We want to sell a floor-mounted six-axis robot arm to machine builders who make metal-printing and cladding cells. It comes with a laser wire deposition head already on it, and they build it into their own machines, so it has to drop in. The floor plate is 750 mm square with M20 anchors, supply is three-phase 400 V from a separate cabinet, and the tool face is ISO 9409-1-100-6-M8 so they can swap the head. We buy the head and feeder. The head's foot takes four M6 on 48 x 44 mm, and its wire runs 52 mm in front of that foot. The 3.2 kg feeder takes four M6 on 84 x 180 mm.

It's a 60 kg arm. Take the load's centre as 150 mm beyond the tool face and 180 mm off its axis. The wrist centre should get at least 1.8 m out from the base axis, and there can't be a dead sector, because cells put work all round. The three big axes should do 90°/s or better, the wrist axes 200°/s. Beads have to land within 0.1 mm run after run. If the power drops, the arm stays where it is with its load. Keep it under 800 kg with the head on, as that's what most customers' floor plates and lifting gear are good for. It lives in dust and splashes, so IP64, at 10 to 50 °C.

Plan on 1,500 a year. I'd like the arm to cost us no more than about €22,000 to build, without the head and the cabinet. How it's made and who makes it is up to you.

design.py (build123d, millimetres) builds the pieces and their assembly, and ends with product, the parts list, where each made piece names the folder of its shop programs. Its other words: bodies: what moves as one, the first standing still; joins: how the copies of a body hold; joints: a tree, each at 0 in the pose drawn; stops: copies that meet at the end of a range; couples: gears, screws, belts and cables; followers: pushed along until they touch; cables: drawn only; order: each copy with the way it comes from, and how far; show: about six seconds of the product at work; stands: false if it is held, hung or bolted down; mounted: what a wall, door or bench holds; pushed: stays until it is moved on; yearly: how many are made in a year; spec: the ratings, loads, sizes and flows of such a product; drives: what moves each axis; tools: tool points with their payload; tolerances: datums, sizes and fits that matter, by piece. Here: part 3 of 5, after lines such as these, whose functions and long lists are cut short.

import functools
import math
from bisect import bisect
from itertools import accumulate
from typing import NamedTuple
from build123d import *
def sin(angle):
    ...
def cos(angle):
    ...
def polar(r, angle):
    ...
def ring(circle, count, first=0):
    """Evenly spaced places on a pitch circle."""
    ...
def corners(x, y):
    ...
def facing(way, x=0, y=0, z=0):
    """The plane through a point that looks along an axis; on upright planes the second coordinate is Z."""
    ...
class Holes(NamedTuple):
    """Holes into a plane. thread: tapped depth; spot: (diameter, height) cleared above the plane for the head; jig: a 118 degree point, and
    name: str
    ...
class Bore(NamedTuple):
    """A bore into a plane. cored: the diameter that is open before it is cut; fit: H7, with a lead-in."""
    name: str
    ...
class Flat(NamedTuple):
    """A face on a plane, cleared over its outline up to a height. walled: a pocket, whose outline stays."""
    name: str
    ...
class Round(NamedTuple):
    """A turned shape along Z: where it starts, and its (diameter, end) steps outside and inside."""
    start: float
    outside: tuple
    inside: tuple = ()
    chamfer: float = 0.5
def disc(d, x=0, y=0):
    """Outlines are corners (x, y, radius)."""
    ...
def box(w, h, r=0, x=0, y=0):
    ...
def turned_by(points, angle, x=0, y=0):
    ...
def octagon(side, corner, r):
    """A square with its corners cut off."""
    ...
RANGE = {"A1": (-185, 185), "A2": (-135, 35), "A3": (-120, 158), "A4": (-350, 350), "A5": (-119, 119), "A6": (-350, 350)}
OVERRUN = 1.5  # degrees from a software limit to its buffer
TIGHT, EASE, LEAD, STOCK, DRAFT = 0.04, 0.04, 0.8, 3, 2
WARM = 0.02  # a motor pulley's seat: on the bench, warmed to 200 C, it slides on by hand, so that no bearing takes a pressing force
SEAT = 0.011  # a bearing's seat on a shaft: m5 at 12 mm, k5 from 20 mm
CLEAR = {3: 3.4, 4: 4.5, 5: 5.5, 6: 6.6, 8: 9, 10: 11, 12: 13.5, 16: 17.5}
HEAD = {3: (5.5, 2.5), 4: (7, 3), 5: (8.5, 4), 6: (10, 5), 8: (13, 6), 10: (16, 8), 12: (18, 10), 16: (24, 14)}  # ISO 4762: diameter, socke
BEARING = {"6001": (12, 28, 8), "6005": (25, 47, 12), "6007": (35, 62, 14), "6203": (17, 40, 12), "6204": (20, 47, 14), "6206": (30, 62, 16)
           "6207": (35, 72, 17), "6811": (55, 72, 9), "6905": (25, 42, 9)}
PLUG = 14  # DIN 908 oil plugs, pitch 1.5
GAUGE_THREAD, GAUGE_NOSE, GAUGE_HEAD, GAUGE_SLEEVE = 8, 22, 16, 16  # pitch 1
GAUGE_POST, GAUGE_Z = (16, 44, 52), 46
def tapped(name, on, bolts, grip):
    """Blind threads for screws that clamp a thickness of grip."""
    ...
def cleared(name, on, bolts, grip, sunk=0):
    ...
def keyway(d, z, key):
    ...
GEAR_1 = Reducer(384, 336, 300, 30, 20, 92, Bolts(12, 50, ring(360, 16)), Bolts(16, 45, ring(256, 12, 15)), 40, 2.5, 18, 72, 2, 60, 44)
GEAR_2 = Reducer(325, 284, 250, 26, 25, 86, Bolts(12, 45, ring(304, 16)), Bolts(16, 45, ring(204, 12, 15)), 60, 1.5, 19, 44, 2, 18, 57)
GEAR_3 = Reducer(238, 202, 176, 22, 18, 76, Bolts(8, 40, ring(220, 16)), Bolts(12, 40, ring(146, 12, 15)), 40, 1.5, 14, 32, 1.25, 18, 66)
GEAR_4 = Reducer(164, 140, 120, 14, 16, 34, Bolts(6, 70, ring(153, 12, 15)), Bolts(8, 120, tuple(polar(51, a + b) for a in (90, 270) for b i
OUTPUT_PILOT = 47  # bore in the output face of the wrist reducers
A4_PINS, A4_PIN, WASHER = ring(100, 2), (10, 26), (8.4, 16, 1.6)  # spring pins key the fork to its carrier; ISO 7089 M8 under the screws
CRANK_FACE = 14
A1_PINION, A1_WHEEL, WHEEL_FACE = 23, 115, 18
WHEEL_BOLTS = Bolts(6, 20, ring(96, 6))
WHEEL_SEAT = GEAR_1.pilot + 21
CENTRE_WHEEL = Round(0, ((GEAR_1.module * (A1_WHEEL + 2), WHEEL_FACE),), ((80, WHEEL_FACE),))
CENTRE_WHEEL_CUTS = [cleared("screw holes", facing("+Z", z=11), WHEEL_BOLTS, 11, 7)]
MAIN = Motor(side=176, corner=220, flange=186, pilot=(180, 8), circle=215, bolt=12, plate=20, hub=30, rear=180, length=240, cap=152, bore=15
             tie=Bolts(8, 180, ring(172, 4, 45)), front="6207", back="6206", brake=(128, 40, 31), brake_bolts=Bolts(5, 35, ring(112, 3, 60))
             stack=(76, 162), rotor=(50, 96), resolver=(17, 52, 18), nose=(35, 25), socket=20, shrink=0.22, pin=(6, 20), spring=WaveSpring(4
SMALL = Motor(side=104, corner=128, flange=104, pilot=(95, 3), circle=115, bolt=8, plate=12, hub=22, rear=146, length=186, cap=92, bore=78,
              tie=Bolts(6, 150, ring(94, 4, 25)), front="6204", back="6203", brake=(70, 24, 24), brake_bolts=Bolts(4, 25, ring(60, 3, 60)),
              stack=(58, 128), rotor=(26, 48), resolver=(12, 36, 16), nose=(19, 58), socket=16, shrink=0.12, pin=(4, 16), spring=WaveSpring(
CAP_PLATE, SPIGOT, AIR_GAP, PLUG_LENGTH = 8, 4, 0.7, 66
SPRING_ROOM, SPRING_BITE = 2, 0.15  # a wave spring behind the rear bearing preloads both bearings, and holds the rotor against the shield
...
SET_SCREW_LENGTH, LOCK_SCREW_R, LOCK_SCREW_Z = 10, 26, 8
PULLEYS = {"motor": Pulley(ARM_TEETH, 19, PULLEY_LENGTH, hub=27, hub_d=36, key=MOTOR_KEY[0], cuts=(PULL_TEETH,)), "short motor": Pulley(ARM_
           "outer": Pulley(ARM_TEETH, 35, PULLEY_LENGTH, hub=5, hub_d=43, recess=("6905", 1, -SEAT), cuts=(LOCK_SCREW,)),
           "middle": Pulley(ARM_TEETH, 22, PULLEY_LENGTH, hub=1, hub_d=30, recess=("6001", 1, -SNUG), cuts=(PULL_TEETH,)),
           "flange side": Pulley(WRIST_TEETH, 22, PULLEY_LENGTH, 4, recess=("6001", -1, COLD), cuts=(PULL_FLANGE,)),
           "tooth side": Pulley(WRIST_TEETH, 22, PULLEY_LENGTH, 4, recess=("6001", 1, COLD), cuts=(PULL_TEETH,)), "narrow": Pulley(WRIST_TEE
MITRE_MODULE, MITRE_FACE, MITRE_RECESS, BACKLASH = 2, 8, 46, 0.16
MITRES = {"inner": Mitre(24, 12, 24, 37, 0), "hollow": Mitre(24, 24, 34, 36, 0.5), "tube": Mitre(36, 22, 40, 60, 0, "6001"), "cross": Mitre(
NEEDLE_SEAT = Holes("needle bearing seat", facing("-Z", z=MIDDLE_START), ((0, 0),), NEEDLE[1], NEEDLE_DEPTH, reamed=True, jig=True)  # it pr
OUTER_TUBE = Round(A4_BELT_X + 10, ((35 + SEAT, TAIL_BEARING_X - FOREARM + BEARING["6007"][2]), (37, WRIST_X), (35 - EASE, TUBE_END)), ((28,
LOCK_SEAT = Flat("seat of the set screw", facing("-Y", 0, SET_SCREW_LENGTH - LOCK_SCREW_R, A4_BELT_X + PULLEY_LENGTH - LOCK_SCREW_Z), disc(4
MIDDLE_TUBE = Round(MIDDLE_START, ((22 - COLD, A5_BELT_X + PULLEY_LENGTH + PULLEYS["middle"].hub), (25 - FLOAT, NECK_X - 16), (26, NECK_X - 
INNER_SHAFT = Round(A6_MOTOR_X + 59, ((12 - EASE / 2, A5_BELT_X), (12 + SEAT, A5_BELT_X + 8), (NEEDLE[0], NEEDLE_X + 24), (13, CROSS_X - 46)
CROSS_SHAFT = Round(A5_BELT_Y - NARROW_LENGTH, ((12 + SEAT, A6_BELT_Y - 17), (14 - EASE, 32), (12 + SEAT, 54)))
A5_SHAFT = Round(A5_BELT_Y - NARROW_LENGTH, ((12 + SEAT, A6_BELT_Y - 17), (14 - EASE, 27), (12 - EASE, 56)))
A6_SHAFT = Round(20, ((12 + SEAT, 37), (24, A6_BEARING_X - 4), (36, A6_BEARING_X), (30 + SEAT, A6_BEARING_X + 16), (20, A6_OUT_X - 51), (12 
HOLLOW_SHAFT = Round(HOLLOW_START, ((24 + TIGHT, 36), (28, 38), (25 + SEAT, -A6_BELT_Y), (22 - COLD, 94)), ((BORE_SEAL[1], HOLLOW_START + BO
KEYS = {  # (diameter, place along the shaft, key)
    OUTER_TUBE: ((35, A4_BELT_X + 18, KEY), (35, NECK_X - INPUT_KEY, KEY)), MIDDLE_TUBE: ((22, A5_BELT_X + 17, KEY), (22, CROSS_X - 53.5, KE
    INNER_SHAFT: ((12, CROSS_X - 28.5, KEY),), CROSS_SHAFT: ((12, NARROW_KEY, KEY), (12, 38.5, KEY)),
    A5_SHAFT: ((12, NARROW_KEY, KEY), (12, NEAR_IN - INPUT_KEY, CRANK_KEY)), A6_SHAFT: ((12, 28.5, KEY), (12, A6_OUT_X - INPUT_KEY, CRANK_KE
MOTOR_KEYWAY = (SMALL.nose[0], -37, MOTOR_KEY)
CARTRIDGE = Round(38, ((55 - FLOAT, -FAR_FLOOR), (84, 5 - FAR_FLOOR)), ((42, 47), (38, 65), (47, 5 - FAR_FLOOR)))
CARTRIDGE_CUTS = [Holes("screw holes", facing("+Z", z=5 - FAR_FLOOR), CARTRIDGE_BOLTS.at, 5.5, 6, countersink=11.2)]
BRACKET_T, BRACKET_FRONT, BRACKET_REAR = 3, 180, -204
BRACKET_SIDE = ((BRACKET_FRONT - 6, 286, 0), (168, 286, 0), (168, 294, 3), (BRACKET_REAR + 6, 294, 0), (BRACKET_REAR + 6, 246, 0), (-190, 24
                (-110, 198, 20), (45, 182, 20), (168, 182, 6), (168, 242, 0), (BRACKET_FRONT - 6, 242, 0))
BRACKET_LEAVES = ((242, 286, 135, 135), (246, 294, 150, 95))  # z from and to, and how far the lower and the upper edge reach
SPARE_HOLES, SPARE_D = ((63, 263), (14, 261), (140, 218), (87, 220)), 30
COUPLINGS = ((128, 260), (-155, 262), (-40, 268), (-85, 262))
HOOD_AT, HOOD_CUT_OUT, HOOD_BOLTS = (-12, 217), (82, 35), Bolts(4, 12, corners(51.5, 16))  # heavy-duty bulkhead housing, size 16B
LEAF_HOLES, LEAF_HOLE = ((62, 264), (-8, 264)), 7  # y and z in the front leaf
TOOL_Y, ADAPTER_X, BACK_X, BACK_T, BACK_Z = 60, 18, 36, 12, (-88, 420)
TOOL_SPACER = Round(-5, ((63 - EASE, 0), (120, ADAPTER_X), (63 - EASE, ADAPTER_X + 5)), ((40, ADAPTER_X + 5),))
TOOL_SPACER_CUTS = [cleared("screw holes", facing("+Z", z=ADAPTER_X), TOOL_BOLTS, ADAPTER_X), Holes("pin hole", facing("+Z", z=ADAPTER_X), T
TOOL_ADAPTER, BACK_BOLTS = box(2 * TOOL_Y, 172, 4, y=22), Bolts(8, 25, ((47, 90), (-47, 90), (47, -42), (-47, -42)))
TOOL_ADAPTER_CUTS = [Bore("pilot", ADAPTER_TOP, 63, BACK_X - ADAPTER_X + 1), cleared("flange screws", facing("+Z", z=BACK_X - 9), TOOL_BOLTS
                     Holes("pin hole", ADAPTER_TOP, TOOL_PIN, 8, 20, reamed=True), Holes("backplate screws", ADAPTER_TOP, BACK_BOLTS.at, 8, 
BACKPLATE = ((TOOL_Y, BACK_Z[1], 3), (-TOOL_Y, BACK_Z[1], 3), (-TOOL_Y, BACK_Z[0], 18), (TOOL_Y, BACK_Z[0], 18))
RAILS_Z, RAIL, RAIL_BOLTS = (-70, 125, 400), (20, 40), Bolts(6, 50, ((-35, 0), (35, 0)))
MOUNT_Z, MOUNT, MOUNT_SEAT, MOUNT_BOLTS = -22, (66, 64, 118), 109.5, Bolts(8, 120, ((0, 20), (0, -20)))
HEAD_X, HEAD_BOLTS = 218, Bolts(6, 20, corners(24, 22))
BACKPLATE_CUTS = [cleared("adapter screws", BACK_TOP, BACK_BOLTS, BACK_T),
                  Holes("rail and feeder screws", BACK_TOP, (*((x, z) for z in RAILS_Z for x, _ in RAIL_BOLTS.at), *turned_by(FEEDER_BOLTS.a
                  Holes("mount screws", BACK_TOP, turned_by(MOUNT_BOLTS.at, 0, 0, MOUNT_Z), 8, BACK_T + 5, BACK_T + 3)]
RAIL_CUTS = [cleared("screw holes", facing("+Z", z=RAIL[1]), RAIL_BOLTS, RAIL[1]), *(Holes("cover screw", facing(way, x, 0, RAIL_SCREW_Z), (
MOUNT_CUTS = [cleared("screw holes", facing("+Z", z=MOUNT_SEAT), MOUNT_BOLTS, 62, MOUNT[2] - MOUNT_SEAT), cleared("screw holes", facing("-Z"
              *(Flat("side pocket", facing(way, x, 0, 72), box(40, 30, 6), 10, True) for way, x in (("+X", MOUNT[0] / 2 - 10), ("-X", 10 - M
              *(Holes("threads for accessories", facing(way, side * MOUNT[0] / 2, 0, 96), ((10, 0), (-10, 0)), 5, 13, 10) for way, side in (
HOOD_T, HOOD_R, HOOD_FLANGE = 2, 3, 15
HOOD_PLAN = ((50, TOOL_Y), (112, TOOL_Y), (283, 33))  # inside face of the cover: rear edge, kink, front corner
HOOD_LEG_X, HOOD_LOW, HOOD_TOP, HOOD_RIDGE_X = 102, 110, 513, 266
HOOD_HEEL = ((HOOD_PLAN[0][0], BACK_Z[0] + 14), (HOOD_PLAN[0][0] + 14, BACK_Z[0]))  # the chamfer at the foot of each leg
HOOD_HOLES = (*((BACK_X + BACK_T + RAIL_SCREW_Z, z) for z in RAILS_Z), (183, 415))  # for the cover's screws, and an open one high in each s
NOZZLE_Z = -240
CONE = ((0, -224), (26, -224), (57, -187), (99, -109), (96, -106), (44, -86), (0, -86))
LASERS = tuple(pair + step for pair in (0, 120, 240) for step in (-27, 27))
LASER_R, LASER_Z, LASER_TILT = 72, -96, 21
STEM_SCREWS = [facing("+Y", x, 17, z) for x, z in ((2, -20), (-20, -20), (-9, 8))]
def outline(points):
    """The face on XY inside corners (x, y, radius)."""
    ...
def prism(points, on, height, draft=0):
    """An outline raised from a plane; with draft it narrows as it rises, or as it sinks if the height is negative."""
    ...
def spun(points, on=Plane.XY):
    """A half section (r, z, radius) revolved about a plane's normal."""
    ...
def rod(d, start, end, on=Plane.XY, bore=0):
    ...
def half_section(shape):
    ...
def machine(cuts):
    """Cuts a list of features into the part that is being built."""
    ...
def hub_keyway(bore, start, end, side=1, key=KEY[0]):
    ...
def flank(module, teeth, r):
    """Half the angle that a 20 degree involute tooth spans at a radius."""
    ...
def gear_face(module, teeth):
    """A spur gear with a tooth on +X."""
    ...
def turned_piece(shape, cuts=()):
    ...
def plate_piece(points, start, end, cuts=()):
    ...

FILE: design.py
def bracket_holes():
    return [*((p, SPARE_D) for p in SPARE_HOLES), *((p, 16.5) for p in COUPLINGS), *((p, 9) for p in BRACKET_BOLTS.at),
            *((p, CLEAR[HOOD_BOLTS.size]) for p in turned_by(HOOD_BOLTS.at, 0, *HOOD_AT))]


def make_supply_bracket():
    t = BRACKET_T
    with BuildPart() as part:
        extrude(Plane.XZ.offset(-BRACKET_Y - t) * outline(BRACKET_SIDE), t)
        for x, way, (z0, z1, low, high) in zip((BRACKET_FRONT, BRACKET_REAR), (1, -1), BRACKET_LEAVES):
            centre = Plane((x - way * 2 * t, BRACKET_Y - t, z0))
            add(rod(4 * t, 0, z1 - z0, centre, 2 * t) & prism(box(2 * t, 2 * t, 0, way * t, t), centre, z1 - z0))
            add(prism(((BRACKET_Y - t, z0), (BRACKET_Y - t, z1), (BRACKET_Y - high, z1, 3), (BRACKET_Y - low, z0, 2)), facing("+X", x), -way * t))
        for (x, z), d in bracket_holes():
            add(rod(d, 0, t, facing("+Y", x, BRACKET_Y, z)), mode=Mode.SUBTRACT)
        add(prism(box(*HOOD_CUT_OUT, 2, *HOOD_AT), Plane.XZ.offset(-BRACKET_Y - t), t), mode=Mode.SUBTRACT)
        add([rod(LEAF_HOLE, -t, 0, facing("+X", BRACKET_FRONT, *p)) for p in LEAF_HOLES], mode=Mode.SUBTRACT)
    return part.part


# ---------------------------------------------------------------- motors

def front_seat(m):
    """Where the front bearing stands on its shoulder."""
    return m.hub - 1 - BEARING[m.front][2]


def back_seat(m):
    return m.rear + 0.5


def spring_seat(m):
    return back_seat(m) + BEARING[m.back][2] + SPRING_ROOM


def resolver_seat(m):
    return spring_seat(m) + 2.5


def brake_grip(m):
    """The brake's screws are sunk in its body."""
    return m.brake[2] - m.brake_bolts.size


def shield_shape(m):
    hole = ((52, 3 - m.pilot[1] + 4), (44, front_seat(m) - 2)) if m is MAIN else ((24, front_seat(m) - 2),)
    d = BEARING[m.front][1]
    return Round(-m.pilot[1], ((m.pilot[0] - EASE, 0), (1.5 * m.flange, m.plate), (m.bore - 4 - EASE, m.plate + SPIGOT), (m.brake[0], m.hub)), (*hole, (d - 8, front_seat(m)), (d, m.hub)))


def shield_outline(m):
    return octagon(m.flange, m.circle + 2.5 * m.bolt, 6)


def shield_cuts(m):
    top = facing("+Z", z=m.plate)
    places, d = ring(m.circle, 4, 45), CLEAR[m.bolt]
    slots = [Flat("slot for a flange screw", facing("+Z", *p, -0.5), box(d, m.bolt + 2 * TAKE_UP, d / 2), m.plate + 1, True) for p in places]
    ties, through = tapped("tie screws", top, m.tie, m.rear + CAP_PLATE - m.plate), m.plate + m.pilot[1]
    return [*([Holes("flange screws", top, places, d, m.plate + 1), ties] if m is MAIN else [*slots, ties._replace(thread=through + 2, depth=through + 4)]),
            tapped("brake screws", facing("+Z", z=m.hub), m.brake_bolts, brake_grip(m))]


def shield_blank(m):
    parting, top = Plane.XY.offset(m.plate + 1), Plane.XY.offset(m.hub + 1)
    with BuildPart() as part:
        add(prism(shield_outline(m), parting, -m.plate - 2, DRAFT))
        add(prism(disc(m.pilot[0] + 3), Plane.XY.offset(-1), -m.pilot[1], DRAFT))
        add(prism(disc(m.bore - 1), parting, SPIGOT, DRAFT))
        add(prism(disc(m.brake[0] + 3), parting, m.hub - m.plate, DRAFT))
        add(prism(disc(BEARING[m.front][1] - 3), top, front_seat(m) - m.hub, DRAFT), mode=Mode.SUBTRACT)
        add(prism(disc(shield_shape(m).inside[-3][0] - 2), top, -m.hub - m.pilot[1] - 3, DRAFT), mode=Mode.SUBTRACT)
        if m is MAIN:
            add(spun(((32, -10), (82, -10), (80, 8, 4), (46, 8, 4), (33, -2, 4))), mode=Mode.SUBTRACT)
    return part.part


def motor_shield(m):
    with BuildPart() as part:
        add(shield_blank(m))
        revolve(half_section(shield_shape(m)), Axis.Z, mode=Mode.INTERSECT)
        if m is MAIN:
            add(rod(m.flange, -4 - GROOVE[0] / 2, -4 + GROOVE[0] / 2, bore=m.pilot[0] - 2 * GROOVE[1]), mode=Mode.SUBTRACT)
        machine(shield_cuts(m))
    return part.part


def housing_section(m):
    """The extruded profile: cut corners with a groove for each flange screw's key, and a way for each tie screw."""
    with BuildSketch() as sketch:
        add(outline(octagon(m.side, m.corner, 5)))
        Circle(m.bore / 2 - 3, mode=Mode.SUBTRACT)
        with PolarLocations(m.circle / 2 + 10, 4, 45):
            SlotCenterToCenter(20, HEAD[m.bolt][0] + (2 if m is MAIN else 2 * TAKE_UP), mode=Mode.SUBTRACT)
        with Locations(*m.tie.at):
            Circle(CLEAR[m.tie.size] / 2, mode=Mode.SUBTRACT)
    return sketch.sketch


def housing_shape(m):
    return Round(m.plate, ((1.5 * m.side, m.rear),), ((m.bore - 4, m.stack[0]), (m.bore, m.rear)))


def power_face(m):
    return facing("+X", m.side / 2, 0, m.rear - m.socket + 4)


def signal_face(m):
    return facing("+X", m.cap / 2 - 2, 0, resolver_seat(m) + END_WINDING + 1)


def pin_face(m):
    return facing("-X", -m.side / 2, 0, sum(m.stack) / 2)


def housing_cuts(m):
    wall = (m.side - m.bore) / 2
    return [Holes("power socket", power_face(m), ((0, 0),), m.socket, wall + 8, wall + 5, 1.5), Holes("stator pin", pin_face(m), ((0, 0),), m.pin[0], wall + 3, reamed=True)]


def motor_housing(m):
    with BuildPart() as part:
        extrude(Plane.XY.offset(m.plate) * housing_section(m), m.rear - m.plate)
        revolve(half_section(housing_shape(m)), Axis.Z, mode=Mode.INTERSECT)
        machine(housing_cuts(m))
    return part.part


def cap_blank(m):
    hub, parting = BEARING[m.back][1] / 2 + 6, Plane.XY.offset(m.rear - 1)
    boss, top = m.cap / 8, m.length + m.cap // 16
    with BuildPart() as part:
        crown = m.cap + 1 - 2 * CAP_STEP[0] * (m is MAIN)
        add(prism(octagon(crown, crown, 8), parting, m.length - m.rear + 1, DRAFT))
        fillet(part.edges().group_by(Axis.Z)[-1], 4)
        if m is MAIN:
            add(prism(octagon(m.cap + 1, m.cap + 1, 8), parting, m.length - m.rear + 1 - CAP_STEP[1], DRAFT))
        add(prism(octagon(m.side, m.circle - HEAD[m.bolt][0] - 2, 5), parting, CAP_PLATE + 2, DRAFT))
        add(spun(((0, m.rear), (boss + 2, m.rear), (boss, top, 3), (0, top))))
        add(prism(disc(m.bore + 3), parting, -SPIGOT, DRAFT))
        add(spun(((hub + 2, m.rear - 6), (m.bore / 2 - 4, m.rear - 6), (m.bore / 2 - 7, m.length - 6, 1.5), (hub + 4.5, m.length - 6, 1.5)) if m is MAIN else
                 ((hub - 0.5, m.rear - 6), (m.bore / 2 - 3, m.rear - 6), (m.bore / 2 - 4.5, m.length - 6, 2), (hub + 1, m.length - 6, 2))), mode=Mode.SUBTRACT)
        add(prism(disc(m.resolver[1] - 6), Plane.XY.offset(m.rear - 6), m.length - m.rear, DRAFT), mode=Mode.SUBTRACT)
        if m is MAIN:
            add(spun(((0, m.rear), (boss - CAP_WALL + 3, m.rear), (boss - CAP_WALL, top - CAP_WALL, 2), (0, top - CAP_WALL))), mode=Mode.SUBTRACT)
    return part.part


def cap_shape(m):
    d, end = m.resolver[1], resolver_seat(m) + m.resolver[2]
    return Round(m.rear - SPIGOT, ((m.bore - EASE, m.rear), (1.5 * m.side, m.length + 20)), ((BEARING[m.back][1], spring_seat(m)), (d, end), (0, m.length + 20)))


def cap_cuts(m):
    wall = (m.cap - m.bore) / 2 + (9 if m is MAIN else 6)
    return [cleared("tie screws", facing("+Z", z=m.rear + CAP_PLATE), m.tie, CAP_PLATE, m.length - m.rear - CAP_PLATE),
            Holes("signal socket", signal_face(m), ((0, 0),), SMALL.socket, wall + 3, wall, 1.5, (26, 4)),
            Holes("way for the resolver leads", signal_face(m), ((0, -END_WINDING / 2 - 1),), END_WINDING, (m.cap - m.resolver[1]) / 2)]


def motor_cap(m):
    with BuildPart() as part:
        add(cap_blank(m))
        revolve(half_section(cap_shape(m)), Axis.Z, mode=Mode.INTERSECT)
        machine(cap_cuts(m))
    return part.part


def shaft_shape(m):
    front, back = BEARING[m.front], BEARING[m.back]
    nose = () if m is MAIN else ((m.nose[0] + WARM, -PLATE_T - 2),)
    return Round(-m.nose[1], (*nose, (front[0] + SEAT, m.hub - 1), (m.brake[1] + (1.5 if m is MAIN else 1) * TIGHT, m.stack[0] - 8), (m.rotor[0] + 6, m.stack[0]), (m.rotor[0] + 1.5 * TIGHT, m.stack[1]),
                              (back[0] + 5, back_seat(m)), (back[0] + SEAT, resolver_seat(m)), (m.resolver[0] - EASE, resolver_seat(m) + m.resolver[2])),
                 ((SHANK_D, SHANK + 2 - m.nose[1]), (0, resolver_seat(m) + m.resolver[2])) if m is MAIN else ())


def cross_pin_hole(d):
    return Holes("cross pin", facing("+X", d / 2 + 0.1, 0, CROSS_PIN_Z), ((0, 0),), CROSS_PIN, d + 3)


def shaft_cuts(m):
    return [cross_pin_hole(m.nose[0]) if m is MAIN else keyway(*MOTOR_KEYWAY)]


def make_main_motor_shield():
    return motor_shield(MAIN)


def make_main_motor_housing():
    return motor_housing(MAIN)


def make_main_motor_cap():
    return motor_cap(MAIN)


def make_main_motor_shaft():
    return turned_piece(shaft_shape(MAIN), shaft_cuts(MAIN))


def make_wrist_motor_shield():
    return motor_shield(SMALL)


def make_wrist_motor_housing():
    return motor_housing(SMALL)


def make_wrist_motor_cap():
    return motor_cap(SMALL)


def make_wrist_motor_shaft():
    return turned_piece(shaft_shape(SMALL), shaft_cuts(SMALL))


def pinion_sizes(axis):
    """Blank, module, teeth and the end of the teeth of an input pinion, in its motor's frame."""
    gear, teeth, reach = {1: (GEAR_1, A1_PINION, A1_MOTOR_Z - TRAY_Z - WHEEL_SEAT + 1), 2: (GEAR_2, GEAR_2.sun, A2_MOTOR_Y - A2_SEAT_Y - GEAR_2.pilot - 1),
                          3: (GEAR_3, GEAR_3.sun, A3_MOTOR_Y - A3_SEAT_Y - GEAR_3.pilot - 1)}[axis]
    end, nose = 20 - reach, -MAIN.nose[1]
    stem = ((math.floor(gear.module * (teeth - 2.6)), end + 16), (30, nose)) if axis == 3 else ((30, nose),) if axis == 2 else ()
    return Round(-reach, ((gear.module * (teeth + 2), end), *stem, (SHANK_D - 0.75 * EASE, nose + SHANK)), chamfer=0.4), gear.module, teeth, end


def toothed_piece(shape, module, teeth, end, cuts):
    with BuildPart() as part:
        revolve(half_section(shape), Axis.Z)
        extrude(Plane.XY.offset(shape.start) * (outline(disc(module * (teeth + 4))) - gear_face(module, teeth)), end - shape.start, (0, 0, 1), mode=Mode.SUBTRACT)
        machine(cuts)
    return part.part


def make_a1_pinion():
    return toothed_piece(*pinion_sizes(1), [cross_pin_hole(SHANK_D)])


def make_a2_pinion():
    return toothed_piece(*pinion_sizes(2), [cross_pin_hole(SHANK_D)])


def make_a3_pinion():
    return toothed_piece(*pinion_sizes(3), [cross_pin_hole(SHANK_D)])


def make_centre_wheel():
    return toothed_piece(CENTRE_WHEEL, GEAR_1.module, A1_WHEEL, WHEEL_FACE, CENTRE_WHEEL_CUTS)


# ---------------------------------------------------------------- wrist

def make_wrist_adapter():
    return turned_piece(ADAPTER, ADAPTER_CUTS)

def make_wrist_housing():
    return turned_piece(WRIST_HOUSING, WRIST_HOUSING_CUTS)


def grown(points, by):
    """An outline moved outward all round."""
    turn = 1 if sum(a[0] * b[1] - a[1] * b[0] for a, b in zip(points, (*points[1:], points[0]))) > 0 else -1
    spots, out = [Vector(p[0], p[1]) for p in points], []
    for k, (p, here) in enumerate(zip(points, spots)):
        a, b = (spots[k - 1] - here).normalized(), (spots[(k + 1) % len(spots)] - here).normalized()
        convex = math.copysign(1, turn * b.cross(a).Z)
        to = here - (a + b).normalized() * convex * by / sin(a.get_angle(b) / 2)
        out.append((to.X, to.Y, max(p[2] + convex * by, 0) if p[2] else 0))
    return tuple(out)


@functools.cache
def fork_blank():
    with BuildPart() as part:
        add(prism(NEAR_CHEEK, Plane.XZ, -NEAR_OUT - 10, 1.5))
        extrude(outline(NEAR_FACE), 100, both=True, mode=Mode.SUBTRACT)
        fillet([e for e in part.edges() if min(v.Y for v in e.vertices()) > 50 and abs(e.center().Z) > 1], 5)
        add(spun(FORK_ROOT, facing("+X")) - prism(((-180, BOSS_Y, 0), (-292, BOSS_Y, 6), (-304, 90, 0), (-180, 90, 0)), Plane.XY.offset(-100), 200))
        add(prism(grown(FAR_CHEEK, 2), Plane.XZ.offset(25), STOCK - FAR_OUT - 25, 1.3))
    return part.part


def fork_rooms():
    gears = spun(MITRE_ROOM, facing("+Y", CROSS_X)) + spun(((0, NECK_X - 62), (35, NECK_X - 60), (35, NECK_X + 43), (0, NECK_X + 43)), facing("+X"))
    floor = Plane.XZ.offset(STOCK - FAR_FLOOR)
    bosses = [prism(disc(32, *p), floor, FAR_FLOOR - ROLLER_SEAT_Y, 5) for p in ROLLERS]
    return [prism(grown(FORK_GAP, -STOCK), Plane.XY.offset(-110), 220), prism(BELT_POCKET, floor, 80) - bosses + gears]


def make_wrist_fork():
    with BuildPart() as part:
        add(fork_blank())
        add(fork_rooms(), mode=Mode.SUBTRACT)
        machine(FORK_CUTS)
    return part.part


def make_locating_ring():
    with BuildPart() as part:
        with BuildSketch():
            Circle((LOCATING_RING - LOCATING_RING_PLAY) / 2)
            Circle(LOCATING_RING_BORE / 2, mode=Mode.SUBTRACT)
        extrude(amount=LOCATING_RING_T)
    return part.part


def belt_cover_blank():
    with BuildPart() as part:
        add(prism(FAR_CHEEK, Plane.XY.offset(-1), BELT_COVER + 1, DRAFT))
        fillet(part.edges().group_by(Axis.Z)[-1], 6)
        add(prism(grown(BELT_POCKET, -1), Plane.XY.offset(-1), BELT_COVER + 1 - BELT_COVER_WALL, 3), mode=Mode.SUBTRACT)
    return part.part


def belt_cover_cuts():
    return [Flat("joint face", facing("-Z"), box(390, 150, 10, -118), 1), cleared("screw holes", facing("+Z", z=8), BELT_COVER_BOLTS, 9, BELT_COVER - 8)]


def make_belt_cover():
    with BuildPart() as part:
        add(belt_cover_blank())
        machine(belt_cover_cuts())
    return part.part


def make_belt_cover_gasket():
    with BuildPart() as part:
        with BuildSketch():
            add(outline(FAR_CHEEK))
            add(outline(BELT_POCKET), mode=Mode.SUBTRACT)
            with Locations(*BELT_COVER_BOLTS.at):
                Circle(LID_HOLE / 2, mode=Mode.SUBTRACT)
        extrude(amount=GASKET_T, dir=(0, 0, 1))
    return part.part


def make_roller_eccentric():
    return turned_piece(ECCENTRIC, ECCENTRIC_CUTS)


def make_side_plate():
    return turned_piece(SIDE_PLATE, SIDE_PLATE_CUTS)


def make_mitre_cover():
    root, start, end = PULLER_GROOVE
    with BuildPart() as part:
        revolve(half_section(MITRE_COVER), Axis.Z)
        add(rod(root + 10, start, end, bore=root), mode=Mode.SUBTRACT)
    return part.part


def swing_lugs():
    """The outline of both stop lugs, whose faces touch the buffers at the ends of the overrun."""
    (x, z), = turned_by(SWING_BUFFERS[:1], -RANGE["A5"][1] - OVERRUN)
    face = turned_by([(along, -SWING_BUFFER[0] / 2, 4) for along in SWING_LUG_SPAN], SWING_LUG_LEAN, x, z)
    return (*face, *((u, -v, r) for u, v, r in face[::-1]))


@functools.cache
def swing_blank():
    with BuildPart() as part:
        add(spun(((0, SWING_BACK - STOCK), (71, SWING_BACK - STOCK, 10), (74.5, 0), (73, SWING_SEAT + STOCK), (0, SWING_SEAT + STOCK)), facing("+Y")))
        add(spun(SWING_NOSE, Plane((0, 0, 0), (0, -1, 0), (1, 0, 0))))
        add(prism(box(22, 52, 5, A6_SEAT_X - 6.5), Plane.XZ, GAUGE_POST[0] / 2 + 3 - A6_POST.origin.Y, 1.1))
        add(prism(grown(swing_lugs(), 1), Plane.XZ, -SWING_LUG_Y, 1.1))
        add(prism(SWING_PAD, Plane.XY.offset(40), 40) & prism(((0, SWING_PAD_Z), (-30, SWING_PAD_Z - 7), (-30, 0), (30, 0), (30, SWING_PAD_Z - 7)), Plane.YZ, A6_SEAT_X))
    return part.part


def swing_rooms():
    return [spun(((0, -105), (29, -105), (29, FAR_SEAT_Y), (39, FAR_SEAT_Y, 2), (40, 31), (57, 31, 3), (59, 105), (0, 105)), facing("+Y")) +
            spun(((0, 20), (22, 20), (23, 69), (28, 69, 2), (28, 106), (48, 106, 3), (48, 170), (0, 172)), facing("+X"))]


def make_swing_housing():
    with BuildPart() as part:
        add(swing_blank())
        add(swing_rooms(), mode=Mode.SUBTRACT)
        machine(SWING_CUTS)
    return part.part


def make_tool_flange():
    return turned_piece(TOOL_FLANGE, TOOL_FLANGE_CUTS)


def keyways(shape):
    return [keyway(*key) for key in KEYS[shape]]


def make_outer_drive_tube():
    return turned_piece(OUTER_TUBE, [*keyways(OUTER_TUBE), LOCK_SEAT])


def make_middle_drive_tube():
    return turned_piece(MIDDLE_TUBE, [*keyways(MIDDLE_TUBE), NEEDLE_SEAT])


def make_inner_drive_shaft():
    return turned_piece(INNER_SHAFT, keyways(INNER_SHAFT))


def make_cross_shaft():
    return turned_piece(CROSS_SHAFT, keyways(CROSS_SHAFT))


def make_a5_input_shaft():
    return turned_piece(A5_SHAFT, keyways(A5_SHAFT))


def make_a6_input_shaft():
    return turned_piece(A6_SHAFT, keyways(A6_SHAFT))


def make_hollow_shaft():
    return turned_piece(HOLLOW_SHAFT, keyways(HOLLOW_SHAFT))


def make_bearing_cartridge():
    return turned_piece(CARTRIDGE, CARTRIDGE_CUTS)


def pulley_shape(p):
    inside = ((p.bore, p.length),)
    if p.recess:
        _, d, width = BEARING[p.recess[0]]
        d += p.recess[2]
        inside = ((p.bore, p.length - width), (d, p.length)) if p.recess[1] > 0 else ((d, width), *inside)
    return Round(-p.hub, (*(((p.hub_d, 0),) if p.hub else ()), *(((PULLEY_FLANGE, p.flange), (p.teeth.d, p.length)) if p.teeth is ARM_TEETH else ((PULLEY_FLANGE, p.length),))), inside, 0.4)


def half_groove(t, off=0):
    """The +Y half of the groove on +X, or a line so far off it: the centre, start and end of its round bottom, and those of the radius at the tip. The flank lies between the two."""
    flank_way, into = Vector(*polar(1, FLARE)), Vector(*polar(1, FLARE + 90))
    bottom, r = Vector(t.d / 2 - t.depth + t.width / 2, 0), t.width / 2
    across = bottom.dot(into) + r + t.tip
    tip = into * across + flank_way * math.sqrt((t.d / 2 - t.tip) ** 2 - across ** 2)
    return (bottom, bottom - Vector(r - off, 0), bottom + into * (r - off)), (tip, tip - into * (t.tip + off), tip + tip.normalized() * (t.tip + off))


def pulley_face(t):
    (_, root, low), (_, high, land) = half_groove(t)
    side = [Edge.make_line(low, high), Edge.make_tangent_arc(high, high - low, land)]
    pitch = [*side, *(edge.mirror(Plane.XZ) for edge in side), Edge.make_three_point_arc(low, root, (low.X, -low.Y)),
             Edge.make_three_point_arc(land, polar(t.d / 2, 180 / t.count), turned_by([(land.X, -land.Y)], 360 / t.count)[0])]
    return Face(Wire([edge.rotate(Axis.Z, 360 * k / t.count) for k in range(t.count) for edge in pitch]))


def pulley(p):
    with BuildPart() as part:
        revolve(half_section(pulley_shape(p)), Axis.Z)
        with BuildSketch(Plane.XY.offset(p.flange)):
            Circle(PULLEY_FLANGE / 2 + 1)
            add(pulley_face(p.teeth), mode=Mode.SUBTRACT)
        extrude(amount=p.length - p.flange, mode=Mode.SUBTRACT)
        hub_keyway(p.bore, -p.hub, p.length, key=p.key)
        machine(p.cuts)
    return part.part


def make_motor_pulley():
    return pulley(PULLEYS["motor"])


def make_short_motor_pulley():
    return pulley(PULLEYS["short motor"])


def make_middle_tube_pulley():
    return pulley(PULLEYS["middle"])


def make_outer_tube_pulley():
    return pulley(PULLEYS["outer"])


def make_driven_pulley():
    return pulley(PULLEYS["flange side"])


def make_driving_pulley():
    return pulley(PULLEYS["tooth side"])


def make_narrow_pulley():
    return pulley(PULLEYS["narrow"])


def mitre_gaps(g):
    """The tooth gaps: the involute of the back cone, drawn toward the apex."""
    cone, teeth = MITRE_MODULE * g.teeth / 2 / cos(45), g.teeth / cos(45)
    heel = Plane((cone * cos(45), 0, cone * sin(45)), (cos(45), 0, -sin(45)), (cos(45), 0, sin(45)))
    radii = (cone - 1.25 * MITRE_MODULE, cone, cone + 1.2 * MITRE_MODULE)
    left, right = ([heel.from_local_coords(Vector(*polar(r, side * (180 / teeth - flank(MITRE_MODULE, teeth, r)))) - Vector(cone, 0)) for r in radii] for side in (1, -1))
    wires = [Wire([Edge.make_three_point_arc(*(p * f for p in left)), Edge.make_line(left[2] * f, right[2] * f),
                   Edge.make_three_point_arc(*(p * f for p in right[::-1])), Edge.make_line(right[0] * f, left[0] * f)]) for f in (0.6, 1.25)]
    gap = Solid.make_loft(wires, True)
    return [gap.rotate(Axis.Z, 360 * (k + g.phase) / g.teeth) for k in range(g.teeth)]


def mitre_sizes(g):
    """Tip radius, the toe's tip (r, z), the front face and the rim's back."""
    r, lift = MITRE_MODULE * g.teeth / 2, MITRE_MODULE * sin(45)
    toe = 1 - MITRE_FACE * cos(45) / r
    return r + 1, ((r + lift) * toe, (r - lift) * toe), r - 4, r + 6.5


def mitre_blank(g):
    tip, (r, z), front, rim = mitre_sizes(g)
    with BuildPart() as part:
        add(spun(((0, front), (r - front + z, front), (r, z), (tip, tip * z / r), (tip, rim), (g.hub / 2, rim), (g.hub / 2, g.back), (0, g.back))))
        add(mitre_gaps(g), mode=Mode.SUBTRACT)
    return part.part


def mitre(g):
    with BuildPart() as part:
        add(mitre_blank(g))
        add(rod(g.bore, 0, g.back), mode=Mode.SUBTRACT)
        if g.recess:
            add(rod(BEARING[g.recess][1], 0, MITRE_RECESS), mode=Mode.SUBTRACT)
        hub_keyway(g.bore, 0, g.back)
    return part.part


def make_small_mitre_gear():  # the Zerol teeth are curved along their face; drawn straight
    return mitre(MITRES["inner"])


def make_hollow_mitre_gear():
    return mitre(MITRES["hollow"])


def make_tube_mitre_gear():
    return mitre(MITRES["tube"])


def make_cross_mitre_gear():
    return mitre(MITRES["cross"])


# ---------------------------------------------------------------- head carrier

def make_tool_spacer():
    return turned_piece(TOOL_SPACER, TOOL_SPACER_CUTS)


def make_tool_adapter():
    return plate_piece(TOOL_ADAPTER, ADAPTER_X, BACK_X, TOOL_ADAPTER_CUTS)


def make_backplate():
    return plate_piece(BACKPLATE, BACK_X, BACK_X + BACK_T, BACKPLATE_CUTS)


def make_cover_rail():
    return plate_piece(box(2 * TOOL_Y, RAIL[0], 2), 0, RAIL[1], RAIL_CUTS)


def make_head_mount():
    return plate_piece(box(*MOUNT[:2]), 0, MOUNT[2], MOUNT_CUTS)


def hood_plan():
    """The inside face of the cover from above, with its bend radii."""
    half = [(x, y, HOOD_R if k else 0) for k, (x, y) in enumerate(HOOD_PLAN)]
    return (*half, *((x, -y, r) for x, y, r in half[::-1]))


def hood_side():
    rear, front = HOOD_PLAN[0][0], HOOD_PLAN[-1][0] + 10
    return *HOOD_HEEL, (HOOD_LEG_X, BACK_Z[0]), (HOOD_LEG_X, HOOD_LOW), (front, HOOD_LOW), (front, HOOD_TOP), (HOOD_RIDGE_X, HOOD_TOP), (rear, BACK_Z[1])


def hood_seam():
    """Where the right side is welded on: square to the slanted wall, a short flange behind the front corner."""
    kink, front = (Vector(x, -y) for x, y in HOOD_PLAN[1:])
    back = (kink - front).normalized()
    return Plane(front + back * HOOD_FLANGE, (0, 0, 1), back)


def hood(mode):
    with BuildPart() as part:
        extrude(outline(grown(hood_plan(), HOOD_T)), 600, both=True)
        extrude(outline(hood_plan()), 600, both=True, mode=Mode.SUBTRACT)
        extrude(Plane.XZ * outline(hood_side()), 100, both=True, mode=Mode.INTERSECT)
        with BuildSketch(Plane.XZ):
            with Locations(*HOOD_HOLES):
                Circle(2.5)
        extrude(amount=100, both=True, mode=Mode.SUBTRACT)
        extrude(hood_seam() * outline(box(1200, 50)), 300, mode=mode)
    return part.part


def make_head_cover():  # in two pieces, as the brake can't close so deep a channel
    return hood(Mode.SUBTRACT)


def make_head_cover_side():
    return hood(Mode.INTERSECT)


# ---------------------------------------------------------------- bought parts

def hex_socket(across, top, depth):
    add(prism(ring(across / cos(30), 6), Plane.XY.offset(top - depth), depth), mode=Mode.SUBTRACT)


@functools.cache
def make_cap_screw(size, length):
    d, socket = HEAD[size]
    tip = min(0.12 * size, 0.6)
    with BuildPart() as part:
        add(spun(((0, -length), (size / 2 - tip, -length), (size / 2, tip - length), (size / 2, 0), (d / 2, 0), (d / 2, 0.9 * size), (d / 2 - 0.09 * size, size), (0, size))))
        hex_socket(socket, size, 0.55 * size)
    return part.part


def make_countersunk_screw():
    with BuildPart() as part:
        add(spun(((0, -12), (2, -12), (2.5, -11.5), (2.5, -3.1), (5.6, 0), (0, 0))))
        hex_socket(3, 0, 2.2)
    return part.part


def make_button_screw():
    with BuildPart() as part:
        add(spun(((0, -10), (1.55, -10), (2, -9.5), (2, 0), (3.8, 0), (3.8, 0.3), (3.45, 0.9), (1.55, 2.2), (0, 2.2))))
        hex_socket(2.5, 2.2, 1.3)
    return part.part


def make_set_screw():
    with BuildPart() as part:
        revolve(half_section(Round(-SET_SCREW_LENGTH, ((SET_SCREW.d, 0),))), Axis.Z)
        hex_socket(2, 0, 2.5)
    return part.part


def make_dowel(d, length):
    return turned_piece(Round(0, ((d, length),), chamfer=0.1 * d))


def make_spring_pin(d, length):
    with BuildPart() as part:
        revolve(half_section(Round(0, ((d, length),), ((0.6 * d, length),), 0.05 * d)), Axis.Z)
        extrude(outline(box(d, 0.15 * d, 0, d / 2)), length, mode=Mode.SUBTRACT)
    return part.part


def make_key(key):
    return plate_piece(box(*key, key[0] / 2), 0, key[0])


def make_ring(bore, d, start, end):
    with BuildPart() as part:
        add(rod(d, start, end, bore=bore))
    return part.part


@functools.cache
def make_bearing(name):
    """Inner ring, and outer ring with the balls."""
    bore, d, width = BEARING[name]
    track = bore + 0.32 * (d - bore)
    with BuildPart() as outer:
        add(rod(d, 0, width, bore=d - 0.32 * (d - bore)))
        add(rod(d - 1, 0.3, width - 0.3, bore=track + 0.06))
    return make_ring(bore, track, 0, width), outer.part


def make_snap_ring():
    d, width, thickness = SNAP_RING
    with BuildPart() as part:
        with BuildSketch():
            Circle(d / 2)
            Circle(d / 2 - width, mode=Mode.SUBTRACT)
            with Locations((-d / 2, 0)):
                Rectangle(4 * width, 4 * width, mode=Mode.SUBTRACT)
        extrude(amount=thickness)
    return part.part


def make_wave_spring(m):
    """One open turn that clings in the cap's bore; its crests are drawn a little into the cap and the outer ring."""
    s, r = m.spring, BEARING[m.back][1] / 2
    middle, rise = spring_seat(m) - (SPRING_ROOM + s.thickness) / 2, (SPRING_ROOM - s.thickness) / 2 + SPRING_BITE
    rims = [Edge.make_spline([Vector(*polar(rim, a), middle + rise * sin(s.waves * a)) for a in range(5, 360, 5)]) for rim in (r - s.width, r)]
    with BuildPart() as part:
        add(Solid.extrude(Face.make_surface_from_curves(*rims), Vector(0, 0, s.thickness)))
    return part.part


def make_o_ring(d):
    with BuildPart() as part:
        Torus(d / 2 - GROOVE[1] + 1, 1)
    return part.part


def make_lip_seal(bore, d, width):
    """Its open side, toward the lubricant, looks to +Z."""
    wall = min(2, (d - bore) / 7)
    with BuildPart() as part:
        add(spun(((bore / 2, 0), (d / 2, 0), (d / 2, width), (d / 2 - wall, width), (d / 2 - wall, wall), (bore / 2 + 1.25 * wall, wall),
                  (bore / 2 + 1.25 * wall, width - wall / 2), (bore / 2, width - wall / 2))))
    return part.part


def make_zero_gauge():
    """A cartridge with its feeler drawn back; the probe is screwed on in place of its cap."""
    with BuildPart() as part:
        revolve(half_section(Round(-GAUGE_NOSE, ((GAUGE_THREAD, 5), (11, GAUGE_HEAD)))), Axis.Z)
        extrude(outline(ring(11 / cos(30), 6)), 4)
        add(spun(((0, -GAUGE_NOSE - 0.5), (1.5, -GAUGE_NOSE - 0.5), (2, -GAUGE_NOSE), (0, -GAUGE_NOSE))))
    return part.part


def make_hose_nipple():
    with BuildPart() as part:
        revolve(half_section(Round(-12, ((PLUG, 0), (10, HOSE_TAIL)))), Axis.Z)
        extrude(outline(ring(19 / cos(30), 6)), 7)
        add(rod(7, -12, HOSE_TAIL), mode=Mode.SUBTRACT)
    return part.part


def make_drain_valve():
    with BuildPart() as part:
        revolve(half_section(Round(-HOSE_TAIL, ((10, -12), (PLUG, 10), (18, 24)), ((7, 4), (0, 24)))), Axis.Z)
        extrude(outline(ring(19 / cos(30), 6)) - outline(disc(PLUG - 1)), 8)
    return part.part


def make_spacer_plug():
    with BuildPart() as part:
        revolve(half_section(Round(-10, ((16, 0), (20, 3)))), Axis.Z)
        hex_socket(8, 3, 6)
    return part.part


def make_oil_plug():
    with BuildPart() as part:
        revolve(half_section(Round(-12, ((PLUG, 0), (19, 3)))), Axis.Z)
        hex_socket(6, 3, 7)
    return part.part


def make_nut(d, across, height):
    with BuildPart() as part:
        extrude(outline(ring(across / cos(30), 6)), height)
        add(rod(d, 0, height), mode=Mode.SUBTRACT)
    return part.part


def disc_levels(g):
    """Where the two cycloid discs start."""
    low = -g.out + (g.out_bolts.size * 2.5 + 2 if g.module else 20)
    return low + 1, low + 2 + g.disc


def pin_sizes(g):
    """Radius of the circle of ring pins, and of a pin."""
    r = (g.case_d + 3 * g.carrier_d) / 8
    return r, round(1.5 * r / g.pins, 1)


def crank_places(g):
    return ring(g.module * (g.sun + g.wheel), 3) if g.module else ((0, 0),)


def cam_d(g):
    """An eccentric with its roller bearing."""
    return round(0.17 * g.case_d) if g.module else g.bore + 26


def journal_d(g):
    return round(0.1 * g.case_d) if g.module else g.bore + 12


def pillars(g):
    """Places and diameter of the carrier's fingers through the discs."""
    return (ring(g.module * (g.sun + g.wheel), 3, 60), cam_d(g)) if g.module else (ring((cam_d(g) + g.carrier_d) / 2, 8), 12)


def bearing_levels(g):
    """Two rows, one on each side of the discs: angular contact in the main reducers, crossed rollers in the wrist's."""
    return (22 - g.out, g.pilot - 14) if g.module else (12 - g.out, g.pilot - 5.5)


def bearing_tracks(g, play=0):
    size = (5 if g.module else 4) + play
    return [spun(((g.carrier_d / 2 - size, z), (g.carrier_d / 2, z - size), (g.carrier_d / 2 + size, z), (g.carrier_d / 2, z + size))) for z in bearing_levels(g)]


def out_thread(g):
    return math.ceil(1.75 * g.out_bolts.size) + 3


def make_reducer_case(g):
    low, (circle, pin) = disc_levels(g)[0], pin_sizes(g)
    with BuildPart() as part:
        revolve(half_section(Round(-g.out + (9 if g.module else 4), ((g.case_d - EASE, -g.flange), (g.flange_d, 0), (g.case_d - EASE, g.pilot)), ((g.carrier_d + 0.1, g.pilot),))), Axis.Z)
        with BuildSketch(Plane.XY.offset(low - 0.5)):
            Circle(circle + g.throw)
            with PolarLocations(circle, g.pins):
                Circle(pin, mode=Mode.SUBTRACT)
        extrude(amount=2 * g.disc + 2, mode=Mode.SUBTRACT)
        add(bearing_tracks(g), mode=Mode.SUBTRACT)
        add(rod(g.flange_d, 8 - GROOVE[0] / 2, 8 + GROOVE[0] / 2, bore=g.case_d - 2 * GROOVE[1]), mode=Mode.SUBTRACT)
        add([rod(CLEAR[g.case_bolts.size], -g.flange, 0, Plane((*p, 0))) for p in g.case_bolts.at], mode=Mode.SUBTRACT)
    return part.part


def make_main_bearing(g):
    with BuildPart() as part:
        add(bearing_tracks(g)[0])
    return part.part


def make_reducer_carrier(g):
    low, (places, d) = disc_levels(g)[0], pillars(g)
    with BuildPart() as part:
        inside = ((g.bore, 10 - g.out), (90 if g is GEAR_1 else g.bore, g.pilot)) if g is GEAR_1 else ((0, 10 - g.out), (g.bore, g.pilot)) if g.module else ((OUTPUT_PILOT, 12 - g.out), (g.bore + 6, g.pilot))
        revolve(half_section(Round(-g.out, ((g.carrier_d - EASE, g.pilot),), inside)), Axis.Z)
        with BuildSketch(Plane.XY.offset(low - 0.2)):
            Circle(g.case_d / 2)
            with Locations(*places):
                Circle(d / 2, mode=Mode.SUBTRACT)
        extrude(amount=2 * g.disc + 1.4, mode=Mode.SUBTRACT)
        add([rod(journal_d(g), low - (12 if g.module else 5) - 0.1, g.pilot, Plane((*p, 0))) for p in crank_places(g)], mode=Mode.SUBTRACT)
        add(bearing_tracks(g, 0.05), mode=Mode.SUBTRACT)
        add([rod(g.out_bolts.size, 0, out_thread(g), Plane((*p, -g.out))) for p in g.out_bolts.at], mode=Mode.SUBTRACT)
        if g is GEAR_1:
            add(rod(10, -g.out, low, Plane((*DRAIN_AT, 0))), mode=Mode.SUBTRACT)
        if g is GEAR_4:
            add([rod(A4_PIN[0], 0, A4_PIN[1] / 2 + 1, Plane((*p, -g.out))) for p in A4_PINS], mode=Mode.SUBTRACT)
    return part.part


def make_cycloid_disc(g, k):
    """Disc k about its own centre; the first stands on the throw toward +X, the second opposite."""
    (circle, pin), (places, d), throw, points = pin_sizes(g), pillars(g), g.throw * (1, -1)[k], []
    count = 8 * (g.pins - 1)
    for step in range(count):
        t = 360 * step / count
        normal = Vector(*polar(circle, t)) - Vector(*polar(throw * g.pins, g.pins * t))
        points.append(Vector(*polar(circle, t)) - Vector(*polar(throw, g.pins * t)) - normal.normalized() * (pin + 0.12))
    lobes = Wire([Edge.make_three_point_arc(points[i], points[i + 1], points[(i + 2) % count]) for i in range(0, count, 2)])
    with BuildPart() as part:
        with BuildSketch(Plane.XY.offset(disc_levels(g)[k])):
            add(Face(lobes))
            with Locations(*places):
                Circle(d / 2 + g.throw + 0.1, mode=Mode.SUBTRACT)
            with Locations(*crank_places(g)):
                Circle(cam_d(g) / 2, mode=Mode.SUBTRACT)
            if g.module:
                Circle(50 if g is GEAR_1 else g.bore / 2, mode=Mode.SUBTRACT)
        extrude(amount=g.disc)
    return part.part


def make_crank(g):
    """A crankshaft with its two eccentrics: geared in the main reducers, hollow and keyed in the wrist's."""
    low = disc_levels(g)[0]
    with BuildPart() as part:
        add(rod(journal_d(g) - 0.06, low - (12 if g.module else 5), g.pilot + (2 if g.module else 0)))
        for z, way in zip(disc_levels(g), (1, -1)):
            add(rod(cam_d(g) - 0.06, z, z + g.disc, Plane((way * g.throw, 0, 0))))
        if not g.module:
            add(rod(g.bore, -g.out, g.pilot), mode=Mode.SUBTRACT)
            hub_keyway(g.bore, -g.out, g.pilot, -1)
    return part.part


def make_crank_gear(g):
    with BuildPart() as part:
        extrude(Plane.XY.offset(g.pilot + 2) * gear_face(g.module, g.wheel), CRANK_FACE, (0, 0, 1))
    return part.part


def make_sun_gear():
    g = GEAR_1
    with BuildPart() as part:
        revolve(half_section(Round(10.1 - g.out, ((90 - 0.06, g.pilot + 0.1), (110, WHEEL_SEAT), (80 - EASE, WHEEL_SEAT + 8)))), Axis.Z)
        extrude(Plane.XY.offset(g.pilot + 2) * gear_face(g.module, g.sun), CRANK_FACE, (0, 0, 1))
        add(rod(g.bore, -g.out, 100), mode=Mode.SUBTRACT)
        add([rod(WHEEL_BOLTS.size, -12, 0, Plane((*p, WHEEL_SEAT))) for p in WHEEL_BOLTS.at], mode=Mode.SUBTRACT)
    return part.part


def make_stator(m):
    bore, ends = m.rotor[1] + 2 * AIR_GAP, 10 if m is MAIN else 7
    with BuildPart() as part:
        with BuildSketch(Plane.XY.offset(m.stack[0])):
            Circle((m.bore + m.shrink) / 2)
            Circle(bore / 2, mode=Mode.SUBTRACT)
            with PolarLocations(bore / 2, 12):
                Rectangle(1.6, 2.5, mode=Mode.SUBTRACT)
            with Locations((m.bore / 2, 0)):  # the way for the brake's leads
                Rectangle(11, 4, mode=Mode.SUBTRACT)
        extrude(amount=m.stack[1] - m.stack[0])
        add(spun(box((m.bore - bore) / 2 - 7, m.stack[1] - m.stack[0] + 2 * ends, 3, (m.bore + bore) / 4 - 2.4, sum(m.stack) / 2)))
        add(rod(m.pin[0], -m.pin[1] - 0.5, 0, pin_face(m)), mode=Mode.SUBTRACT)
    return part.part


def hub_section(m, play=0):
    r = m.brake[1] / 2 + 5 + play
    with BuildSketch() as sketch:
        Circle(r)
        with PolarLocations(r, HUB_SPLINES):
            Rectangle(3, 4 - 2 * play, mode=Mode.SUBTRACT)
    return sketch.sketch


def make_brake_hub(m):
    with BuildPart() as part:
        extrude(Plane.XY.offset(m.hub + 4) * hub_section(m), m.stack[0] - m.hub - 12)
        add(rod(m.brake[1], m.hub, m.stack[0]), mode=Mode.SUBTRACT)
    return part.part

def make_brake(m):
    """Magnet body with its springs and plates, and the friction disc."""
    d, bore, width = m.brake
    with BuildPart() as fixed:
        add(rod(d, m.hub, m.hub + width, bore=bore + 12))
        add(rod(0.75 * d + 1, m.hub + width - 8.2, m.hub + width - 3.8), mode=Mode.SUBTRACT)
        machine([cleared("screw holes", Plane.XY.offset(m.hub + brake_grip(m)), m.brake_bolts, brake_grip(m), m.brake_bolts.size)])
    with BuildPart() as turning:
        add(rod(0.75 * d, m.hub + width - 8, m.hub + width - 4))
        extrude(Plane.XY.offset(m.hub) * hub_section(m, EASE / 2), width, mode=Mode.SUBTRACT)
    return fixed.part, turning.part


def make_resolver(m):
    bore, d, width = m.resolver
    z, gap = resolver_seat(m), (bore + d) / 2
    return turned_piece(Round(z, ((d - 6, z + END_WINDING), (d - EASE, z + width)), ((gap + 0.6, z + width),), 0.3)), make_ring(bore, gap, z, z + width)


def make_socket(thread):
    """An angled motor receptacle with its keyed plug; the cable leaves toward +X."""
    d = thread + 6
    with BuildPart() as part:
        revolve(half_section(Round(-6, ((thread, 0), (d + 2, 4), (d, d + 6)), chamfer=0.8)), Axis.Z)
        add(spun(((0, 0), (d / 2 - 2, 0), (d / 2 - 2, 20), (d / 2, 20), (d / 2, 42), (d / 2 - 2, 44), (d / 2 - 3, PLUG_LENGTH), (0, PLUG_LENGTH)), facing("+X", z=d / 2 + 5)))
    return part.part


def make_coupling():
    """Two slit hubs, each with a seat for its clamp screw, and the bellows between them."""
    (start, end), hub, d = COUPLING_ENDS, COUPLING_HUB, COUPLING_D
    folds = [(d - (3 if k % 2 else 11), start + hub + (end - start - 2 * hub) * (k + 1) / 7) for k in range(7)]
    with BuildPart() as part:
        revolve(half_section(Round(start, ((d, start + hub), *folds, (d, end)), ((12, start + hub), (d - 13, end - hub), (SMALL.nose[0], end)), 0.4)), Axis.Z)
        for seat, out in zip(COUPLING_SEATS, (-1, 1)):
            add(prism(box(d / 2, 1, 0, -d / 4 - 1), Plane.XY.offset(seat.origin.Z - 6 * out), out * hub), mode=Mode.SUBTRACT)
            add([rod(9, 0, d, seat), rod(5.5, -COUPLING_GRIP, 0, seat), rod(COUPLING_BOLT.size, -d, -COUPLING_GRIP, seat)], mode=Mode.SUBTRACT)
    return part.part


def wrapped(wheels):
    """The face inside a line drawn taut, counter-clockwise, round wheels (x, y, radius); one with a negative radius presses from outside."""
    spans = []
    for (*a, first), (*b, second) in zip(wheels, wheels[1:] + wheels[:1]):
        out = math.degrees(math.atan2(b[1] - a[1], b[0] - a[0]) - math.acos((first - second) / math.dist(a, b)))
        spans.append((Vector(*a) + Vector(*polar(first, out)), Vector(*b) + Vector(*polar(second, out))))
    return Face(Wire([edge for (a, b), (c, _) in zip(spans, spans[1:] + spans[:1]) for edge in (Edge.make_line(a, b), Edge.make_tangent_arc(b, b - a, c))]))


def make_belt(wheels, back, width):  # its teeth are left off
    with BuildPart() as part:
        with BuildSketch():
            add(wrapped([(x, y, r + (back if r > 0 else 0) + math.copysign(0.05, r)) for x, y, r in wheels]))
            add(wrapped([(x, y, r - (back if r < 0 else 0) + math.copysign(0.05, r)) for x, y, r in wheels]), mode=Mode.SUBTRACT)
        extrude(amount=width, dir=(0, 0, 1))
    return part.part


def make_arm_belt():
    return make_belt([(x, 0, ARM_TEETH.d / 2) for x in (0, REAR_CENTRES)], 2.35, 20)


def make_wrist_belt(roller):
    pulleys = [(x, 0, WRIST_TEETH.d / 2) for x in (CROSS_X, 0)]
    return make_belt([*pulleys[::1 if roller[1] > 0 else -1], (*roller, -BEARING["6905"][1] / 2)], 1.8, 15)


def make_buffer():
    return turned_piece(Round(-BUFFER_STUD[1], ((BUFFER_STUD[0], 0), BUFFER), chamfer=1))


def make_swing_buffer():
    d, height = SWING_BUFFER
    with BuildPart() as part:
        add(spun(((0, 0), (d / 2, 0), (d / 2, height, 6), (0, height))))
        add(rod(SWING_PIN[0] - 0.5, 0, SWING_PIN_OUT), mode=Mode.SUBTRACT)
    return part.part


def make_stop_pad():
    return plate_piece(box(*PAD[:2], 5.5), SLIDER[2] + 0.3 - PAD[2], SLIDER[2] + 0.3)


def make_window_plug():
    with BuildPart() as part:
        extrude(outline(box(WINDOW[0] + 0.2, WINDOW[1] + 0.2, WINDOW[0] / 2 + 0.1)), -8)
        extrude(outline(box(WINDOW[0] + 6, WINDOW[1] + 6, WINDOW[0] / 2 + 3)), 3)
    return part.part


def make_cable_grip(d, start, end, ways):
    """A rubber bush with a hole (x, y, diameter) for each cable."""
    with BuildPart() as part:
        add(rod(d, start, end))
        add([rod(size, start, end, Plane((x, y, 0))) for x, y, size in ways], mode=Mode.SUBTRACT)
    return part.part


def make_arm_grommet(heading):
    """It fills the forearm's cross hole, and grips the conduit on its heading."""
    with BuildPart() as part:
        add(rod(CROSS_HOLE_D + 0.4, -9, 9, facing("+Y")))
        add(rod(34, -30, 30, Plane((0, 0, 0), z_dir=heading)), mode=Mode.SUBTRACT)
    return part.part


def make_window_grommet(ways):
    with BuildPart() as part:
        add([rod(BOX_WINDOW + 0.4, -PANEL, BOX_FLOOR, bore=37), rod(BOX_WINDOW + 6, BOX_FLOOR, BOX_FLOOR + 2, bore=37)])
        add(make_cable_grip(BOX_WINDOW + 0.4, -PANEL - 6, 1 - PANEL, [(-y, z, d) for y, z, d in ways]))
    return part.part


def make_tube_bush():
    bore, seat, (d, height) = BUSH_BORE / 2, CABLE_TUBE_BORE / 2 + TIGHT, BUSH_COLLAR
    with BuildPart() as part:
        add(spun(((bore, -BUSH_LENGTH, 1), (seat - 1, -BUSH_LENGTH), (seat, 2 - BUSH_LENGTH), (seat, 0), (d / 2, 0), (d / 2, height, 1.5), (bore, height, BUSH_BELL))))
    return part.part


def make_earth_tag():
    return plate_piece(box(26, 9, 4.5, 8.5), -EARTH_TAG, 0, [Bore("hole", Plane.XY, CLEAR[INLET_BOLTS.size], EARTH_TAG, fit=False)])


def make_earth_lug():
    with BuildPart() as part:
        extrude(outline(box(14, 28, 7, y=7)), 2)
        add(rod(7, 10, 22, facing("+Y", z=4.5)))
        add(rod(CLEAR[6], 0, 2), mode=Mode.SUBTRACT)
    return part.part


def make_grommet():
    return turned_piece(Round(-3, ((60, 0), (56, COVER_T), (68, COVER_T + 4)), ((44, COVER_T + 4),)))


def make_conduit_holder(stud=True):
    with BuildPart() as part:
        add(spun(((24, -18), (32, -18, 3), (32, 18, 3), (24, 18)), facing("+Y", z=CLAMP_REACH)))
        revolve(half_section(Round(0, ((26, 19),))), Axis.Z)
        add(rod(10, 0, -12 if stud else 17), mode=Mode.ADD if stud else Mode.SUBTRACT)
    return part.part


def make_hose_holder():
    with BuildPart() as part:
        extrude(outline(box(46, 114, 12)), 10)
        add(spun(((0, 0), (20, 0), (20, 62), (27, 62), (27, 84), (22, 84), (22, 96), (36, 96, 3), (36, 112), (33, 112), (33, 118), (38, 118, 3), (38, 150, 3), (34, 152),
                  (34, 170), (32, 172), (32, 226, 24), (0, 226))))
        add(prism(box(26, 22, 3, -8, 38), Plane.XY.offset(60), 110))
        machine([Holes("screw holes", facing("+Z", z=10), HOLDER_BOLTS.at, 9, 11)])
    return part.part


def make_bulkhead_coupling():
    with BuildPart() as part:
        revolve(half_section(Round(-22, ((16, 0), (20, 14), (27, 38), (18, 44)))), Axis.Z)
        extrude(outline(ring(24 / cos(30), 6)), 7)
    return part.part


def make_supply_plug():
    with BuildPart() as part:
        extrude(outline(box(116, 44, 4)), 3)
        extrude(outline(box(HOOD_CUT_OUT[0] - 4, HOOD_CUT_OUT[1] - 1, 2)), -10)
        extrude(outline(box(92, 43, 5)), 52)
        chamfer(part.edges().group_by(Axis.Z)[-1], 3)
        add(prism(box(60, 50, 3), Plane.XY.offset(16), 10))
        machine([Holes("screw holes", facing("+Z", z=3), HOOD_BOLTS.at, 4.5, 4)])
    return part.part


def make_motor_cable_connector():
    """A bulkhead housing with its two locking levers; the six modules stand through the lid."""
    with BuildPart() as part:
        extrude(outline(box(45, 140, 4)), 4)
        extrude(outline(box(43, 118, 5)), 28)
        extrude(Plane.XY.offset(16) * outline(box(*INLET, 2)), 12, mode=Mode.SUBTRACT)
        extrude(outline(box(INLET[0] - 1, INLET[1] - 2, 2)), -LID - 12)
        add([prism(box(4, 30, 1, *p), Plane.XY.offset(10), 26) for p in corners(23, 36)])
        machine([cleared("screw holes", facing("+Z", z=4), INLET_BOLTS, 4)])
    return part.part


def make_receptacle(d):
    return turned_piece(Round(-LID - 12, ((RECEPTACLE, 0), (d + 6, 6), (d, 40)), ((0, 22), (d - 8, 40))))


def make_board_post():
    with BuildPart() as part:
        extrude(outline(ring(5.5 / cos(30), 6)), POST)
        add(rod(3, -5, 0))
        add(rod(3, POST - 8, POST), mode=Mode.SUBTRACT)
    return part.part


def laser_place(angle):
    return Rot(0, 0, angle) * Pos(LASER_R, 0, LASER_Z) * Rot(0, LASER_TILT, 0)


def make_head_body():
    """About the wire's axis: the faceted cone, its stem and the plate that it is screwed on by."""
    face = BACK_X + BACK_T + MOUNT[2] - HEAD_X
    with BuildPart() as part:
        add(spun(CONE))
        for angle in (60, 180, 300):
            add(prism(turned_by(box(60, 200, 0, 65 + 30), angle), Plane.XY.offset(-230), 160), mode=Mode.SUBTRACT)
        add([laser_place(angle) * prism(box(40, 30, 3), Plane.XY.offset(-3), 12) for angle in LASERS], mode=Mode.SUBTRACT)
        add([laser_place(angle) * rod(8, -13, 0) for angle in LASERS], mode=Mode.SUBTRACT)
        add([rod(20, -224, -212), *(rod(22, -220, -184, Plane((*p, 0))) for p in ring(92, 3))], mode=Mode.SUBTRACT)
        add(prism(octagon(66, 76, 2), Plane((-8, 0, -88)), 30))
        add(prism(box(62, 34, 3, -9), Plane.XY.offset(-60), 100))
        add(prism(box(54, 50, 6, -9), Plane.XY.offset(14), 130))
        add(prism(box(66, 64, 3), facing("+X", face, 0, MOUNT_Z), 8))
        add(prism(box(30, 50, 3), facing("+X", face, 0, MOUNT_Z), 20))
        add([rod(4, -12, 0, on) for on in STEM_SCREWS], mode=Mode.SUBTRACT)
        machine([Holes("screw holes", facing("+X", face + 8, 0, MOUNT_Z), HEAD_BOLTS.at, 6.6, 9)])
    return part.part


def make_collimator():
    """Its plate, with the heads of the screws that aim the beam."""
    with BuildPart() as part:
        add(plate_piece(box(40, 30, 3), -3, 2, [Bore("hole", facing("+Z", z=2), 8.4, 5, fit=False)]))
        with BuildSketch(Plane.XY.offset(2)):
            with Locations(*corners(15, 10)):
                Circle(2.5)
                RegularPolygon(1.2, 6, mode=Mode.SUBTRACT)
        extrude(amount=1.5)
    return part.part


def make_fitting():
    with BuildPart() as part:
        extrude(Plane.XY.offset(2) * outline(ring(16, 6)), 6)
        revolve(half_section(Round(-11, ((8, 2), (9, 15)))), Axis.Z)
    return part.part


def make_nozzle():
    with BuildPart() as part:
        add(spun(((0.7, NOZZLE_Z), (5, NOZZLE_Z), (22, -227), (22, -224), (10, -224), (10, -214), (0.7, -214))))
    return part.part
